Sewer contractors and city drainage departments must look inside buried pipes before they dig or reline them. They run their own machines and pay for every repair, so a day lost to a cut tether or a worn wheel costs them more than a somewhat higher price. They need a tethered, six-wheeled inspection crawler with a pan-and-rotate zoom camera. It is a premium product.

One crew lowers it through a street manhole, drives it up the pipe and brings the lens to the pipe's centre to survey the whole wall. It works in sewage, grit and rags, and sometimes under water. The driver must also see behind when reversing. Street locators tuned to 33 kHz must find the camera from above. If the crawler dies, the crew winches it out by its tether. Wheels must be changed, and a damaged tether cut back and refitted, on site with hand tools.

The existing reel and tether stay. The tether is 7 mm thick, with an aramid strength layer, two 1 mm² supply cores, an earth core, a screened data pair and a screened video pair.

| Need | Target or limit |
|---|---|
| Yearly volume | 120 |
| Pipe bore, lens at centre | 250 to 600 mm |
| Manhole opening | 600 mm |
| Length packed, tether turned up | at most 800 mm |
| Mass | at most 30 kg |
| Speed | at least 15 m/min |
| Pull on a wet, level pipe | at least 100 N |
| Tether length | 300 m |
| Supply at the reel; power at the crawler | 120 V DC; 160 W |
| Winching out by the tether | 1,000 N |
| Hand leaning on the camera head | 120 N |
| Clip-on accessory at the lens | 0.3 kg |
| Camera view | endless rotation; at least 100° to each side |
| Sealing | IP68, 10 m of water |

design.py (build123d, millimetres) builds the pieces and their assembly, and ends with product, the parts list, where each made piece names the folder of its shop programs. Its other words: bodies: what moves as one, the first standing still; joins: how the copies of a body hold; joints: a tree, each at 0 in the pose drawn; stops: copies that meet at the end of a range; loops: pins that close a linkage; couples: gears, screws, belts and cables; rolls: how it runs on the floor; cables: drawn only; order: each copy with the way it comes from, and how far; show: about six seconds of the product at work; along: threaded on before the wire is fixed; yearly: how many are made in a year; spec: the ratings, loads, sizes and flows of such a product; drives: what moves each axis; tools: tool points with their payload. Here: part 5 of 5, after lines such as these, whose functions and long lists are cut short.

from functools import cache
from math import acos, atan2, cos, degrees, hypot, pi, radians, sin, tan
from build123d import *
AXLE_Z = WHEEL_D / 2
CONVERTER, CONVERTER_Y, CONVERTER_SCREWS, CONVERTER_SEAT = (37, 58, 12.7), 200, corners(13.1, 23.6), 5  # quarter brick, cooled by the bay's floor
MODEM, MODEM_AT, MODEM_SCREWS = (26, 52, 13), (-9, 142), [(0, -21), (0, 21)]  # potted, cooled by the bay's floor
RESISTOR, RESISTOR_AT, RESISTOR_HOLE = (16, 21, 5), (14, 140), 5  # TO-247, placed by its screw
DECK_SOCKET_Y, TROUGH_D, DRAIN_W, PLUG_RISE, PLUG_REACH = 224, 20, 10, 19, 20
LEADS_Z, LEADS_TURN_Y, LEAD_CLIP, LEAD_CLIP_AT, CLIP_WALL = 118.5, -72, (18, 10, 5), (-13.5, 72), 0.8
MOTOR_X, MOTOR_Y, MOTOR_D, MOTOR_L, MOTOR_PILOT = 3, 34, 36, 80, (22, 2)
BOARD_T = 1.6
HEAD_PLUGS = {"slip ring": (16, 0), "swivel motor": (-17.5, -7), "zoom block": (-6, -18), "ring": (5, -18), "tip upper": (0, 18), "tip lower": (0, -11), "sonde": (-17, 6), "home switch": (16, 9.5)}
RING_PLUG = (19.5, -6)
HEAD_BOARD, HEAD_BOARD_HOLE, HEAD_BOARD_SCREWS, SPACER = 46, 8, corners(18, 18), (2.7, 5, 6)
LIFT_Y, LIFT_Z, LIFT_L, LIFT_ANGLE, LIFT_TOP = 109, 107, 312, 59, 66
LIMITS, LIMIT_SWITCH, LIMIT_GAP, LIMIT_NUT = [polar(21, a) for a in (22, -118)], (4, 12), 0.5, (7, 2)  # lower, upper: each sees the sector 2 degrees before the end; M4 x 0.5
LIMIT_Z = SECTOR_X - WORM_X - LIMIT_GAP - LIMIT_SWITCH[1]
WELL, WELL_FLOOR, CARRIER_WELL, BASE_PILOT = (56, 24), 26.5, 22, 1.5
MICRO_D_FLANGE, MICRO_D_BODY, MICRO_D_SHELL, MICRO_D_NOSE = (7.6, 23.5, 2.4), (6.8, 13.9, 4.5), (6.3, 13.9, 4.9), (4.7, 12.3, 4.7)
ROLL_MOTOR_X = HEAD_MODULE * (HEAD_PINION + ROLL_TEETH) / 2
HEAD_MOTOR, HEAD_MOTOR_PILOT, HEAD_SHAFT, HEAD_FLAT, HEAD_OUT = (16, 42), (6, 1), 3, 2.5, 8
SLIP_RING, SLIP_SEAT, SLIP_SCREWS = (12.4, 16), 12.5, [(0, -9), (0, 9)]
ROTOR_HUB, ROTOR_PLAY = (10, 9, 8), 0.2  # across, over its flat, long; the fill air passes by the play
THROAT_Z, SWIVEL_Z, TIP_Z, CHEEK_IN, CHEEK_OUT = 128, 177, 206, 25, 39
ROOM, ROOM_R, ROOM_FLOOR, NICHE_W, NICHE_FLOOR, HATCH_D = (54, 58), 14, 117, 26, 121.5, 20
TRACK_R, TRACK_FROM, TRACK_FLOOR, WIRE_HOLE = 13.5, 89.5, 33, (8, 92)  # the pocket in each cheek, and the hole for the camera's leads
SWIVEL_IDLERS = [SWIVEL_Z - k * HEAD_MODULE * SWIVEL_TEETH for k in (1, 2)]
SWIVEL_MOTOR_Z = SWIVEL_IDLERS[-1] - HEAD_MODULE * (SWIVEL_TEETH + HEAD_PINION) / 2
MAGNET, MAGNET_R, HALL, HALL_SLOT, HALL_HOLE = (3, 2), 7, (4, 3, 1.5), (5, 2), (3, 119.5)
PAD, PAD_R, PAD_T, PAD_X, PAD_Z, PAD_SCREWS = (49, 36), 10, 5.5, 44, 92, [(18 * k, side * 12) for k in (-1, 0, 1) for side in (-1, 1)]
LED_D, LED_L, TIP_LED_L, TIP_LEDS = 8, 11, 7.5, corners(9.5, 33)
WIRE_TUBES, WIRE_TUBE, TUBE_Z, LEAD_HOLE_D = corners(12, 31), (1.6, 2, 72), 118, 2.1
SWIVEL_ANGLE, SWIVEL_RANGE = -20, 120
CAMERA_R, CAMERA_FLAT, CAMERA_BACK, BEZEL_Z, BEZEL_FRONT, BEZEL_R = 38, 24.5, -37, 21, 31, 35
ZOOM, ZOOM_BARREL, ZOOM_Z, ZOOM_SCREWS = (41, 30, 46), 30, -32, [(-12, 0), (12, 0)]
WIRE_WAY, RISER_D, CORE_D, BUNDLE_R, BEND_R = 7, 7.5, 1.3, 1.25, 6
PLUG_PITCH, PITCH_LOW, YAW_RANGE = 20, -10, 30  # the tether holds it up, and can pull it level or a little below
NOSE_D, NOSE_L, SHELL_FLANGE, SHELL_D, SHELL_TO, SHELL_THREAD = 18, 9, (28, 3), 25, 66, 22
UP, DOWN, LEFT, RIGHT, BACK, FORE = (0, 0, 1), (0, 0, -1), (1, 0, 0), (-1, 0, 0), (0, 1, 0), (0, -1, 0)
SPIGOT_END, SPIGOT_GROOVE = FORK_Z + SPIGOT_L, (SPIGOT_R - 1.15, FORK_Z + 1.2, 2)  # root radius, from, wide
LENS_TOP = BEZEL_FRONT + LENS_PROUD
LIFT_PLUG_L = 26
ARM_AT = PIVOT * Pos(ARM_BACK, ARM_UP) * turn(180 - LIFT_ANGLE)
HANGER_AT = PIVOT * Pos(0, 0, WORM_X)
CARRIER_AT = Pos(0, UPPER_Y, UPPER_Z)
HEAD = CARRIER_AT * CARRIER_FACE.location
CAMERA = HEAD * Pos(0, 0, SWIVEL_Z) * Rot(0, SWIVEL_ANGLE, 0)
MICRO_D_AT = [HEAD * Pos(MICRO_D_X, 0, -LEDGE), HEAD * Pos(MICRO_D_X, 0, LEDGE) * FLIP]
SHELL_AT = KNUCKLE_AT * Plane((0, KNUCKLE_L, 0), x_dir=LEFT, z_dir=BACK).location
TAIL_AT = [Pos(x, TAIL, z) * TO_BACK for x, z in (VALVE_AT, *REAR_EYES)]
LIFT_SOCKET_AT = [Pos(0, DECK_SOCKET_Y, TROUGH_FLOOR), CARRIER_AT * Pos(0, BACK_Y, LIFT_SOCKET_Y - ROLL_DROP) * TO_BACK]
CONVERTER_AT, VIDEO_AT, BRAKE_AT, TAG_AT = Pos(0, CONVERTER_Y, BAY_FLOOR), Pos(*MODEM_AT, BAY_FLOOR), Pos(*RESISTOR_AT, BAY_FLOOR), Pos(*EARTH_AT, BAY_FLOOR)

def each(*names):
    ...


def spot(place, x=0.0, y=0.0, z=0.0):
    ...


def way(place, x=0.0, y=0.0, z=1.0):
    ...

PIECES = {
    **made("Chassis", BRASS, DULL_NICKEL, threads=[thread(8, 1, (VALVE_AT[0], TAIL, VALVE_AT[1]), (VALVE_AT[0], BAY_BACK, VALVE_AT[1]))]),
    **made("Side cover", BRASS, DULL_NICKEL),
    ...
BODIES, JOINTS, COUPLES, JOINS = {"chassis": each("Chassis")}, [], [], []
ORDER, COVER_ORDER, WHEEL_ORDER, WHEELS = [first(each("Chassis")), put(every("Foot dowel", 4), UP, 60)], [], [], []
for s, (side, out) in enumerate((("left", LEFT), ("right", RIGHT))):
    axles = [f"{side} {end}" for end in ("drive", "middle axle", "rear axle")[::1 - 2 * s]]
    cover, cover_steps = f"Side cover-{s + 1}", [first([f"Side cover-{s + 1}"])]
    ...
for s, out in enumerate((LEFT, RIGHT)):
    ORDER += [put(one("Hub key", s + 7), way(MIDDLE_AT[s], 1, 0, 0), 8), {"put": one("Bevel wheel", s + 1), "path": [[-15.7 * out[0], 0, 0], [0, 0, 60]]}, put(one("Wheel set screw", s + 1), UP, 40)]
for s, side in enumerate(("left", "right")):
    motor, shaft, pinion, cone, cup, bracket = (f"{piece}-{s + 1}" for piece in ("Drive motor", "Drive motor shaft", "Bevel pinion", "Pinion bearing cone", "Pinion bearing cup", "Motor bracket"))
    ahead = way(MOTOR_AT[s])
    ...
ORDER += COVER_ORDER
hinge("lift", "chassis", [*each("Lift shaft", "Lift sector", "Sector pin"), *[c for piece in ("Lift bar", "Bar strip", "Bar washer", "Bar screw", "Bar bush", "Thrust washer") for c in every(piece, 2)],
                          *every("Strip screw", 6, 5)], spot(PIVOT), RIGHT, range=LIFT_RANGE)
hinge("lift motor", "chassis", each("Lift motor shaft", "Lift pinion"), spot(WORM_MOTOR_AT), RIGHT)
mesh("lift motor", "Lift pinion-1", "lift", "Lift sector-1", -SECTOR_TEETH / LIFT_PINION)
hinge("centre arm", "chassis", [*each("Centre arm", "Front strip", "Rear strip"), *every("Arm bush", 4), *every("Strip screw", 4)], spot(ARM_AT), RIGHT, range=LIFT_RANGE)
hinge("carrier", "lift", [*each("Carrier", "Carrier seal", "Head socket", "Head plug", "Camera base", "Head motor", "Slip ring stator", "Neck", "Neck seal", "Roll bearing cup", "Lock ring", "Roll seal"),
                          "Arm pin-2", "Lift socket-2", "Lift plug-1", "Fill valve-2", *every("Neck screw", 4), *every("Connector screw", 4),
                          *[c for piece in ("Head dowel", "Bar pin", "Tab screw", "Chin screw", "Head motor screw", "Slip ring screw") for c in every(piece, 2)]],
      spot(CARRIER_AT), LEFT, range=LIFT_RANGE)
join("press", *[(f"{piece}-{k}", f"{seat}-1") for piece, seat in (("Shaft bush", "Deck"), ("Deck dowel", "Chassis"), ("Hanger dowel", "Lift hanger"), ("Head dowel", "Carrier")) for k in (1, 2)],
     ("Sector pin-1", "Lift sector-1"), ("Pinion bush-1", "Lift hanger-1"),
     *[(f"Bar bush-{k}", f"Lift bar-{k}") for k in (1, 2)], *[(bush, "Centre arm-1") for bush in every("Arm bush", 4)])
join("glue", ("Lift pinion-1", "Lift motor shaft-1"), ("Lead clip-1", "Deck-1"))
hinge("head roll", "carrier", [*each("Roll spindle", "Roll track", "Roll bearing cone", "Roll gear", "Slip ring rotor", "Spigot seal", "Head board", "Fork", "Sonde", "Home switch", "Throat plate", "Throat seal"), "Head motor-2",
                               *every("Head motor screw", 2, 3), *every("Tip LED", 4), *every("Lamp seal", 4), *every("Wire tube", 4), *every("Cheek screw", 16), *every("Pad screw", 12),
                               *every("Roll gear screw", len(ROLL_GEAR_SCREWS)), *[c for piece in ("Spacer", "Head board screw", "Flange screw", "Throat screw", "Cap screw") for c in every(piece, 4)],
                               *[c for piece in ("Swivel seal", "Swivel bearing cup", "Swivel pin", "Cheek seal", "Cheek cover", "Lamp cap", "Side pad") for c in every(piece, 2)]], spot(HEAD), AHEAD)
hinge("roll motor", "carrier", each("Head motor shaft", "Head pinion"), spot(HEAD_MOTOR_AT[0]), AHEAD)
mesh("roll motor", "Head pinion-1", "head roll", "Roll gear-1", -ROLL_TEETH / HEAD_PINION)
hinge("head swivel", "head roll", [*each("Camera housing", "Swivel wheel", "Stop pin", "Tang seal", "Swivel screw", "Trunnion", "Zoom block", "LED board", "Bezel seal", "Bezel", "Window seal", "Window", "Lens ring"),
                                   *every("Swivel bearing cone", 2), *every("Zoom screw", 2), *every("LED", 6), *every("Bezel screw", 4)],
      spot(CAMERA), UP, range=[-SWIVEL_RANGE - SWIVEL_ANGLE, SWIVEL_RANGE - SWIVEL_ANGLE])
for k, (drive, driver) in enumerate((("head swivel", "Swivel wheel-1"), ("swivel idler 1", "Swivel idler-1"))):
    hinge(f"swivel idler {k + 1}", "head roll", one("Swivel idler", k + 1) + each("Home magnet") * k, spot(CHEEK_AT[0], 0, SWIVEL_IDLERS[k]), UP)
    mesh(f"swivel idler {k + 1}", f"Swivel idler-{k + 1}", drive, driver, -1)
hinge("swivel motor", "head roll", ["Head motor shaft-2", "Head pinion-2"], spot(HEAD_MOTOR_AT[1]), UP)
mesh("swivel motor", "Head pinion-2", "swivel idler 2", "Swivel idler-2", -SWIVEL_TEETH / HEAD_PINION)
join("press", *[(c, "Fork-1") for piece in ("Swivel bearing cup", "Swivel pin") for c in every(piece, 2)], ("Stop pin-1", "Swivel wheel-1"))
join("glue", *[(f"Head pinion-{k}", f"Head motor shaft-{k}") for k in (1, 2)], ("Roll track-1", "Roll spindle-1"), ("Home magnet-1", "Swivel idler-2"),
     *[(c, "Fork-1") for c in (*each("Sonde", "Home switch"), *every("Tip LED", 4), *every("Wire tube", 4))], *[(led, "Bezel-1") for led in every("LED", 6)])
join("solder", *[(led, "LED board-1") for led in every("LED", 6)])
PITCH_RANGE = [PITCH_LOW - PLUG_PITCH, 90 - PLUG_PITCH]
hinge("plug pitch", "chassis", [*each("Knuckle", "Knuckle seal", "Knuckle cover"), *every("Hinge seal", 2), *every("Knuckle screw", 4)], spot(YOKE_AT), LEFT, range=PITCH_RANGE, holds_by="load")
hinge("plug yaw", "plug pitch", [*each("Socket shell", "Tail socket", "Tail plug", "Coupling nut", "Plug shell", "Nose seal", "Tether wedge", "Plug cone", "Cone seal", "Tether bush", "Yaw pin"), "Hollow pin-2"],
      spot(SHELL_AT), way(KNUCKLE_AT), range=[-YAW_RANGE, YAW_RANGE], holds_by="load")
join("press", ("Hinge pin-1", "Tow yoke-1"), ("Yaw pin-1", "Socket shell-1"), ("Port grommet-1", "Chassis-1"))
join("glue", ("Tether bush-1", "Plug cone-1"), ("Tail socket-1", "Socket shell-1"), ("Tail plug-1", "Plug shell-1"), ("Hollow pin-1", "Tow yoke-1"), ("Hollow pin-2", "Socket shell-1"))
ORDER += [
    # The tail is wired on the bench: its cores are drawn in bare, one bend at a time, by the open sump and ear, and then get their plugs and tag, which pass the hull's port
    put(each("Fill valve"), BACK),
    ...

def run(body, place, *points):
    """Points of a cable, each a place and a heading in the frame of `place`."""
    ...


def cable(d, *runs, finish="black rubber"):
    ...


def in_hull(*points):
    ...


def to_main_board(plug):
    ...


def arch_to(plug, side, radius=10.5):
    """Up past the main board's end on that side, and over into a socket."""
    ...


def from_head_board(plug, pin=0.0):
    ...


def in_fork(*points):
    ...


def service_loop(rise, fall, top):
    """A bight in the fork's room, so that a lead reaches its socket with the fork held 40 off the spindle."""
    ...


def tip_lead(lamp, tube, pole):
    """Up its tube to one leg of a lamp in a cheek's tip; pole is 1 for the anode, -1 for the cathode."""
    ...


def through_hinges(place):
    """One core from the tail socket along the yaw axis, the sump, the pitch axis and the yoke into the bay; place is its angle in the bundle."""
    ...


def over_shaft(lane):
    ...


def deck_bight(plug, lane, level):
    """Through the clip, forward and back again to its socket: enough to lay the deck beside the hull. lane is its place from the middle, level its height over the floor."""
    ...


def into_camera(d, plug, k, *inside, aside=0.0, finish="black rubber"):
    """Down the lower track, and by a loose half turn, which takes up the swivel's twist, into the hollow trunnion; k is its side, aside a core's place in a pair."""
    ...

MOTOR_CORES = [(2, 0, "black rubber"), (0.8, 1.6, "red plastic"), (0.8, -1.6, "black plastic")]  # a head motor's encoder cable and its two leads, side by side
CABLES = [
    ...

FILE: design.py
    cable(CORE_D, through_hinges(216), in_hull(((-1, 180, 57), FORE)), run("chassis", VIDEO_AT, ((8, 12, MODEM[2]), (0, -1, -1)))),
    cable(CORE_D, through_hinges(144), in_hull(((-14, 200, 57), (-0.2, -1, 0)), ((-19, 160, 56.5), FORE), ((-19, 112, 56.5), FORE), ((-19, 103, 66), UP), ((-18, 100, 96), (0.1, -0.3, 1)), ((-12, 72, 112), (0.2, -1, 0)),
                                                   ((-7, 50, 104), (0, -0.6, -1))), to_main_board("bus")),
    cable(3.5, run("chassis", CONVERTER_AT, ((-7, -14, CONVERTER[2]), (-0.2, -1, 0.5))), in_hull(((-15, 156, 52), (-0.2, -1, 0)), ((-19, 114, 52), FORE), ((-19, 96, 70), UP), ((-19, 93, 90), (0, -0.3, 1)),
                                                                                              ((-17, 66, 112.5), (0.1, -1, 0)), ((-15, 50, 103), (0, -0.4, -1))), to_main_board("converter")),
    cable(3, run("chassis", VIDEO_AT, ((-10, -MODEM[1] / 2, MODEM[2] / 2), FORE)), in_hull(((-19, 102, 41.5), FORE), ((-19, 86, 57.5), UP), ((-14, 83, 88), (0.35, -0.2, 1)), ((-4, 64, 113), (0.4, -1, 0)), ((2.5, 49, 104), (0.1, -0.5, -1))),
          to_main_board("modem")),
    cable(2, run("chassis", BRAKE_AT, ((0, RESISTOR_HOLE - RESISTOR[1], RESISTOR[2] / 2), FORE)), in_hull(((19, 108, 40), FORE), ((20.5, 94, 44), (0.1, -1, 0.3)), ((21.7, 76, 52), (0, -0.7, 1)), ((21.7, 74, 66), UP), ((19, 74, 98), UP), ((16, 65, 108), FORE)),
          to_main_board("brake resistor")),
    cable(3.5, in_hull(((10, MOTOR_Y + MOTOR_L - 14, AXLE_Z + 15.5), (-0.3, -0.5, 1)), ((3, 86, 87), (-0.4, -0.8, 1))), arch_to("left motor", 1)),
    cable(3.5, in_hull(((-MOTOR_X, 5 - MOTOR_Y - MOTOR_L, AXLE_Z + 17), (0, 1, 1)), ((-1, -97.5, 87), (0.1, 0.35, 1))), arch_to("right motor", -1)),
    # The deck's six leads
    cable(3, run("chassis", LIFT_SOCKET_AT[0], ((0, 0, -6), DOWN)), in_hull(((-0.5, 221, 103), (-0.15, -1, -1)), ((-3, 211, 99), (-0.35, -1, 0))), over_shaft(20), deck_bight("lift cable", 20, 106.5)),
    cable(3, in_hull(((-17, 226, 88), (-0.2, -0.5, 1)), ((-19, 208, 96), FORE), ((-17, 190, 97), (0.1, -1, 0.3))), over_shaft(16.5), deck_bight("lift motor", 16.5, 114.5)),
    cable(2, run("chassis", TAIL_AT[1], ((0, 0, -12), DOWN)), in_hull(((-12, 210, 95), FORE), ((-13, 192, 96), (0, -1, 0.2))), over_shaft(13.5), deck_bight("rear camera", 13.5, 109.3)),
    cable(2, run("chassis", TAIL_AT[2], ((0, 0, -12), DOWN)), in_hull(((2, 204, 98), (-0.5, -1, 0))), over_shaft(11), deck_bight("rear lamp", 11, 111.5)),
    cable(1.5, run("chassis", HANGER_AT, ((*LIMITS[0], LIMIT_Z), DOWN)), in_hull(((-7, 126.6, 115.4), (-1, -1, 0.2)), ((-8.8, 119, 117.3), (0, -1, 0.2))), deck_bight("lower limit", 8.8, LEADS_Z)),
    cable(1.5, run("chassis", HANGER_AT, ((*LIMITS[1], LIMIT_Z), DOWN)), in_hull(((-7.5, 99, 90.6), (-1, 0, 1)), ((-9.5, 98, 97), (0, -0.2, 1)), ((-7.5, 92, 112), (0.1, -0.7, 1))), deck_bight("upper limit", 6.8, 116.8)),
    # The lift cable is a cordset with a plug at each end. Folding takes up its loop behind the carrier, and draws its bow at the arm's foot straight, below the humps' crests
    cable(4.5, run("carrier", LIFT_SOCKET_AT[1], ((0, 0, LIFT_PLUG_L), UP)),
          run("carrier", CARRIER_AT, ((0, 54, -45.5), BACK), ((0, 68.5, -31), UP), ((0, 62, -19.5), (0, -0.8, 0.6)), ((0, 54.5, -7.5), (0, -0.1, 1))),
          run("centre arm", ARM_AT, ((292.5, 14, 0), (-0.3, -1, 0)), ((284, 2, 0), (-1, -0.8, 0)), ((268, -3, 0), RIGHT), ((117, -3, 0), RIGHT), ((92, 3, 0), RIGHT), ((80, 3, 0), RIGHT),
              ((63, -4, 0), (-1, -0.75, 0)), ((42, -14.5, 0), RIGHT), ((21, -7.2, 0), (-1, 0.45, 0)), ((12, -4.6, 0), (-1, 0.1, 0))),
          in_hull(((0, 177.3, 140.5), (0, 1, -0.87)), ((0, 194, 134.8), BACK)), run("chassis", LIFT_SOCKET_AT[0], ((0, -PLUG_REACH, PLUG_RISE), BACK))),
    cable(3, run("carrier", MICRO_D_AT[0], ((MICRO_D_BODY[0] / 2, -3, -3), LEFT)), run("carrier", LIFT_SOCKET_AT[1], ((0, 0, -14), UP), ((0, 0, -6), UP))),
    cable(3, run("carrier", MICRO_D_AT[1], ((MICRO_D_BODY[0] / 2, 0, -3), LEFT)), run("carrier", HEAD, ((0, 0, WELL_FLOOR - 2), UP))),
    *[cable(d, run("carrier", MICRO_D_AT[1], ((MICRO_D_BODY[0] / 2, aside - 4, -2), LEFT)), run("carrier", HEAD, ((ROLL_MOTOR_X - 7.2, -aside, -12), LEFT)), finish=colour) for d, aside, colour in MOTOR_CORES],
    cable(2.5, in_fork(((0, 0, WELL_FLOOR + SLIP_RING[1] + 1 + ROTOR_HUB[2]), UP), ((0, 0, 82), UP), ((8, 0, 90), LEFT), ((*HEAD_PLUGS["slip ring"], SPIGOT_END + SPACER[2] + BOARD_T), DOWN))),
    *[cable(d, from_head_board("swivel motor", aside), run("head roll", HEAD * Pos(0, 0, aside), ((-15, 0, 93), (0.3, 1, 0.6)), ((-3, 9, 97), LEFT), ((9, -3, 99), FORE), ((11, -18, 106), (0, -1, 0.8)),
            ((5, -26, 111), (-1, 0, 0.3)), ((0, -19, SWIVEL_MOTOR_Z), BACK), ((0, ROOM[1] / 2 - HEAD_MOTOR[1], SWIVEL_MOTOR_Z), BACK)), finish=colour) for d, aside, colour in MOTOR_CORES],
    cable(1.2, from_head_board("home switch"), service_loop((19, 4), (19, 13), 114), in_fork(((17, 17, 98), (-0.5, 1, 0)), ((13, 21, 104), UP), ((10.5, 22, 116), (-0.3, 0.4, 1)), ((MAGNET_R, 28, HALL_HOLE[1] - 0.5), BACK), ((MAGNET_R, TRACK_FLOOR - 1.8, HALL_HOLE[1] + 0.8), (0, 1, 1)),
                                                                                              ((MAGNET_R, TRACK_FLOOR - 1, HALL_HOLE[1] + 4.5), UP), ((MAGNET_R, TRACK_FLOOR - 1, SWIVEL_IDLERS[1] - HALL[1] / 2), UP))),
    cable(1.5, from_head_board("sonde"), service_loop((-18, 12), (-19, 0), 113), in_fork(((-26, 0, PAD_Z), RIGHT), ((-PAD_X, 0, PAD_Z), RIGHT))),
    *[tip_lead(lamp, tube, pole) for lamp, tube in zip(TIP_LEDS, WIRE_TUBES) for pole in (1, -1)],
    into_camera(1.6, "zoom block", -1, ((-0.9, -17.8, 4), (0, 0.15, 1)), ((-0.9, -ZOOM[1] / 2, 12), (0, 0.8, 1))),
    *[into_camera(0.7, "ring", 1, ((2.5, -17.8, 4), (0.4, 0, 1)), ((12, -17.3, 15.5), (1, 0.2, 0.4)), ((*RING_PLUG, BEZEL_Z - BOARD_T), (0, 1, 0.5)), aside=aside, finish=colour)
      for aside, colour in ((-0.4, "red plastic"), (0.4, "black plastic"))],
]

product = {
    "name": "Sewer inspection crawler",
    "yearly": 120,
    "pieces": PIECES, "bodies": BODIES, "joins": JOINS, "joints": JOINTS, "couples": COUPLES, "order": ORDER, "cables": CABLES,
    "loops": [{"between": ["centre arm", "carrier"], "at": spot(ARM_AT, LIFT_L), "axis": LEFT}],
    "stops": [*[{"joint": "plug pitch", "at": at, "between": each("Knuckle", "Tow yoke")} for at in PITCH_RANGE],
              *[{"joint": "plug yaw", "at": k * YAW_RANGE, "between": each("Socket shell", "Knuckle")} for k in (-1, 1)]],
    "drives": [
        *[{"joint": f"{side} drive", "by": [f"Drive motor-{k}", f"Drive motor shaft-{k}"], "rated": 5.7, "peak": 9, "speed": 330} for k, side in ((1, "left"), (2, "right"))],
        {"joint": "lift", "by": each("Lift motor", "Lift motor shaft"), "rated": 19, "peak": 28, "speed": 10},
        {"joint": "head roll", "by": each("Head motor", "Head motor shaft"), "rated": 0.68, "peak": 0.95, "speed": 40},
        {"joint": "head swivel", "by": ["Head motor-2", "Head motor shaft-2"], "rated": 0.55, "peak": 0.77, "speed": 45},
    ],
    "tools": [{"on": "Camera housing-1", "at": spot(CAMERA, z=LENS_TOP), "payload_kg": 0.3}],
    "rolls": {"along": FORE, "wheels": WHEELS},
    "show": [
        {"move": {"lift": -LIFT_ANGLE, "head swivel": -SWIVEL_ANGLE}, "seconds": 1.5},
        {"light": True, "move": {"roll": 300}, "seconds": 1.5},
        {"move": {"lift": 0}, "seconds": 1.5},
        {"move": {"head swivel": 90 - SWIVEL_ANGLE}, "seconds": 1},
        {"move": {"head roll": 360}, "seconds": 2},
        {"move": {"head swivel": 0, "roll": 0}, "seconds": 1.5},
    ],
    "spec": {
        "grams": 29200, "volts": 120, "watts": 160, "ip": 68,
        "loads": [{"on": "Plug shell-1", "newtons": 1000, "way": way(SHELL_AT), "at": spot(SHELL_AT, z=SHELL_TO)}, {"joint": "lift", "newton_metres": 60},
                  {"on": "Fork-1", "newtons": 120, "way": DOWN, "at": spot(HEAD, z=SWIVEL_Z)}],  # winching out; the lift's clutch slipping; a hand on the head
    },
}
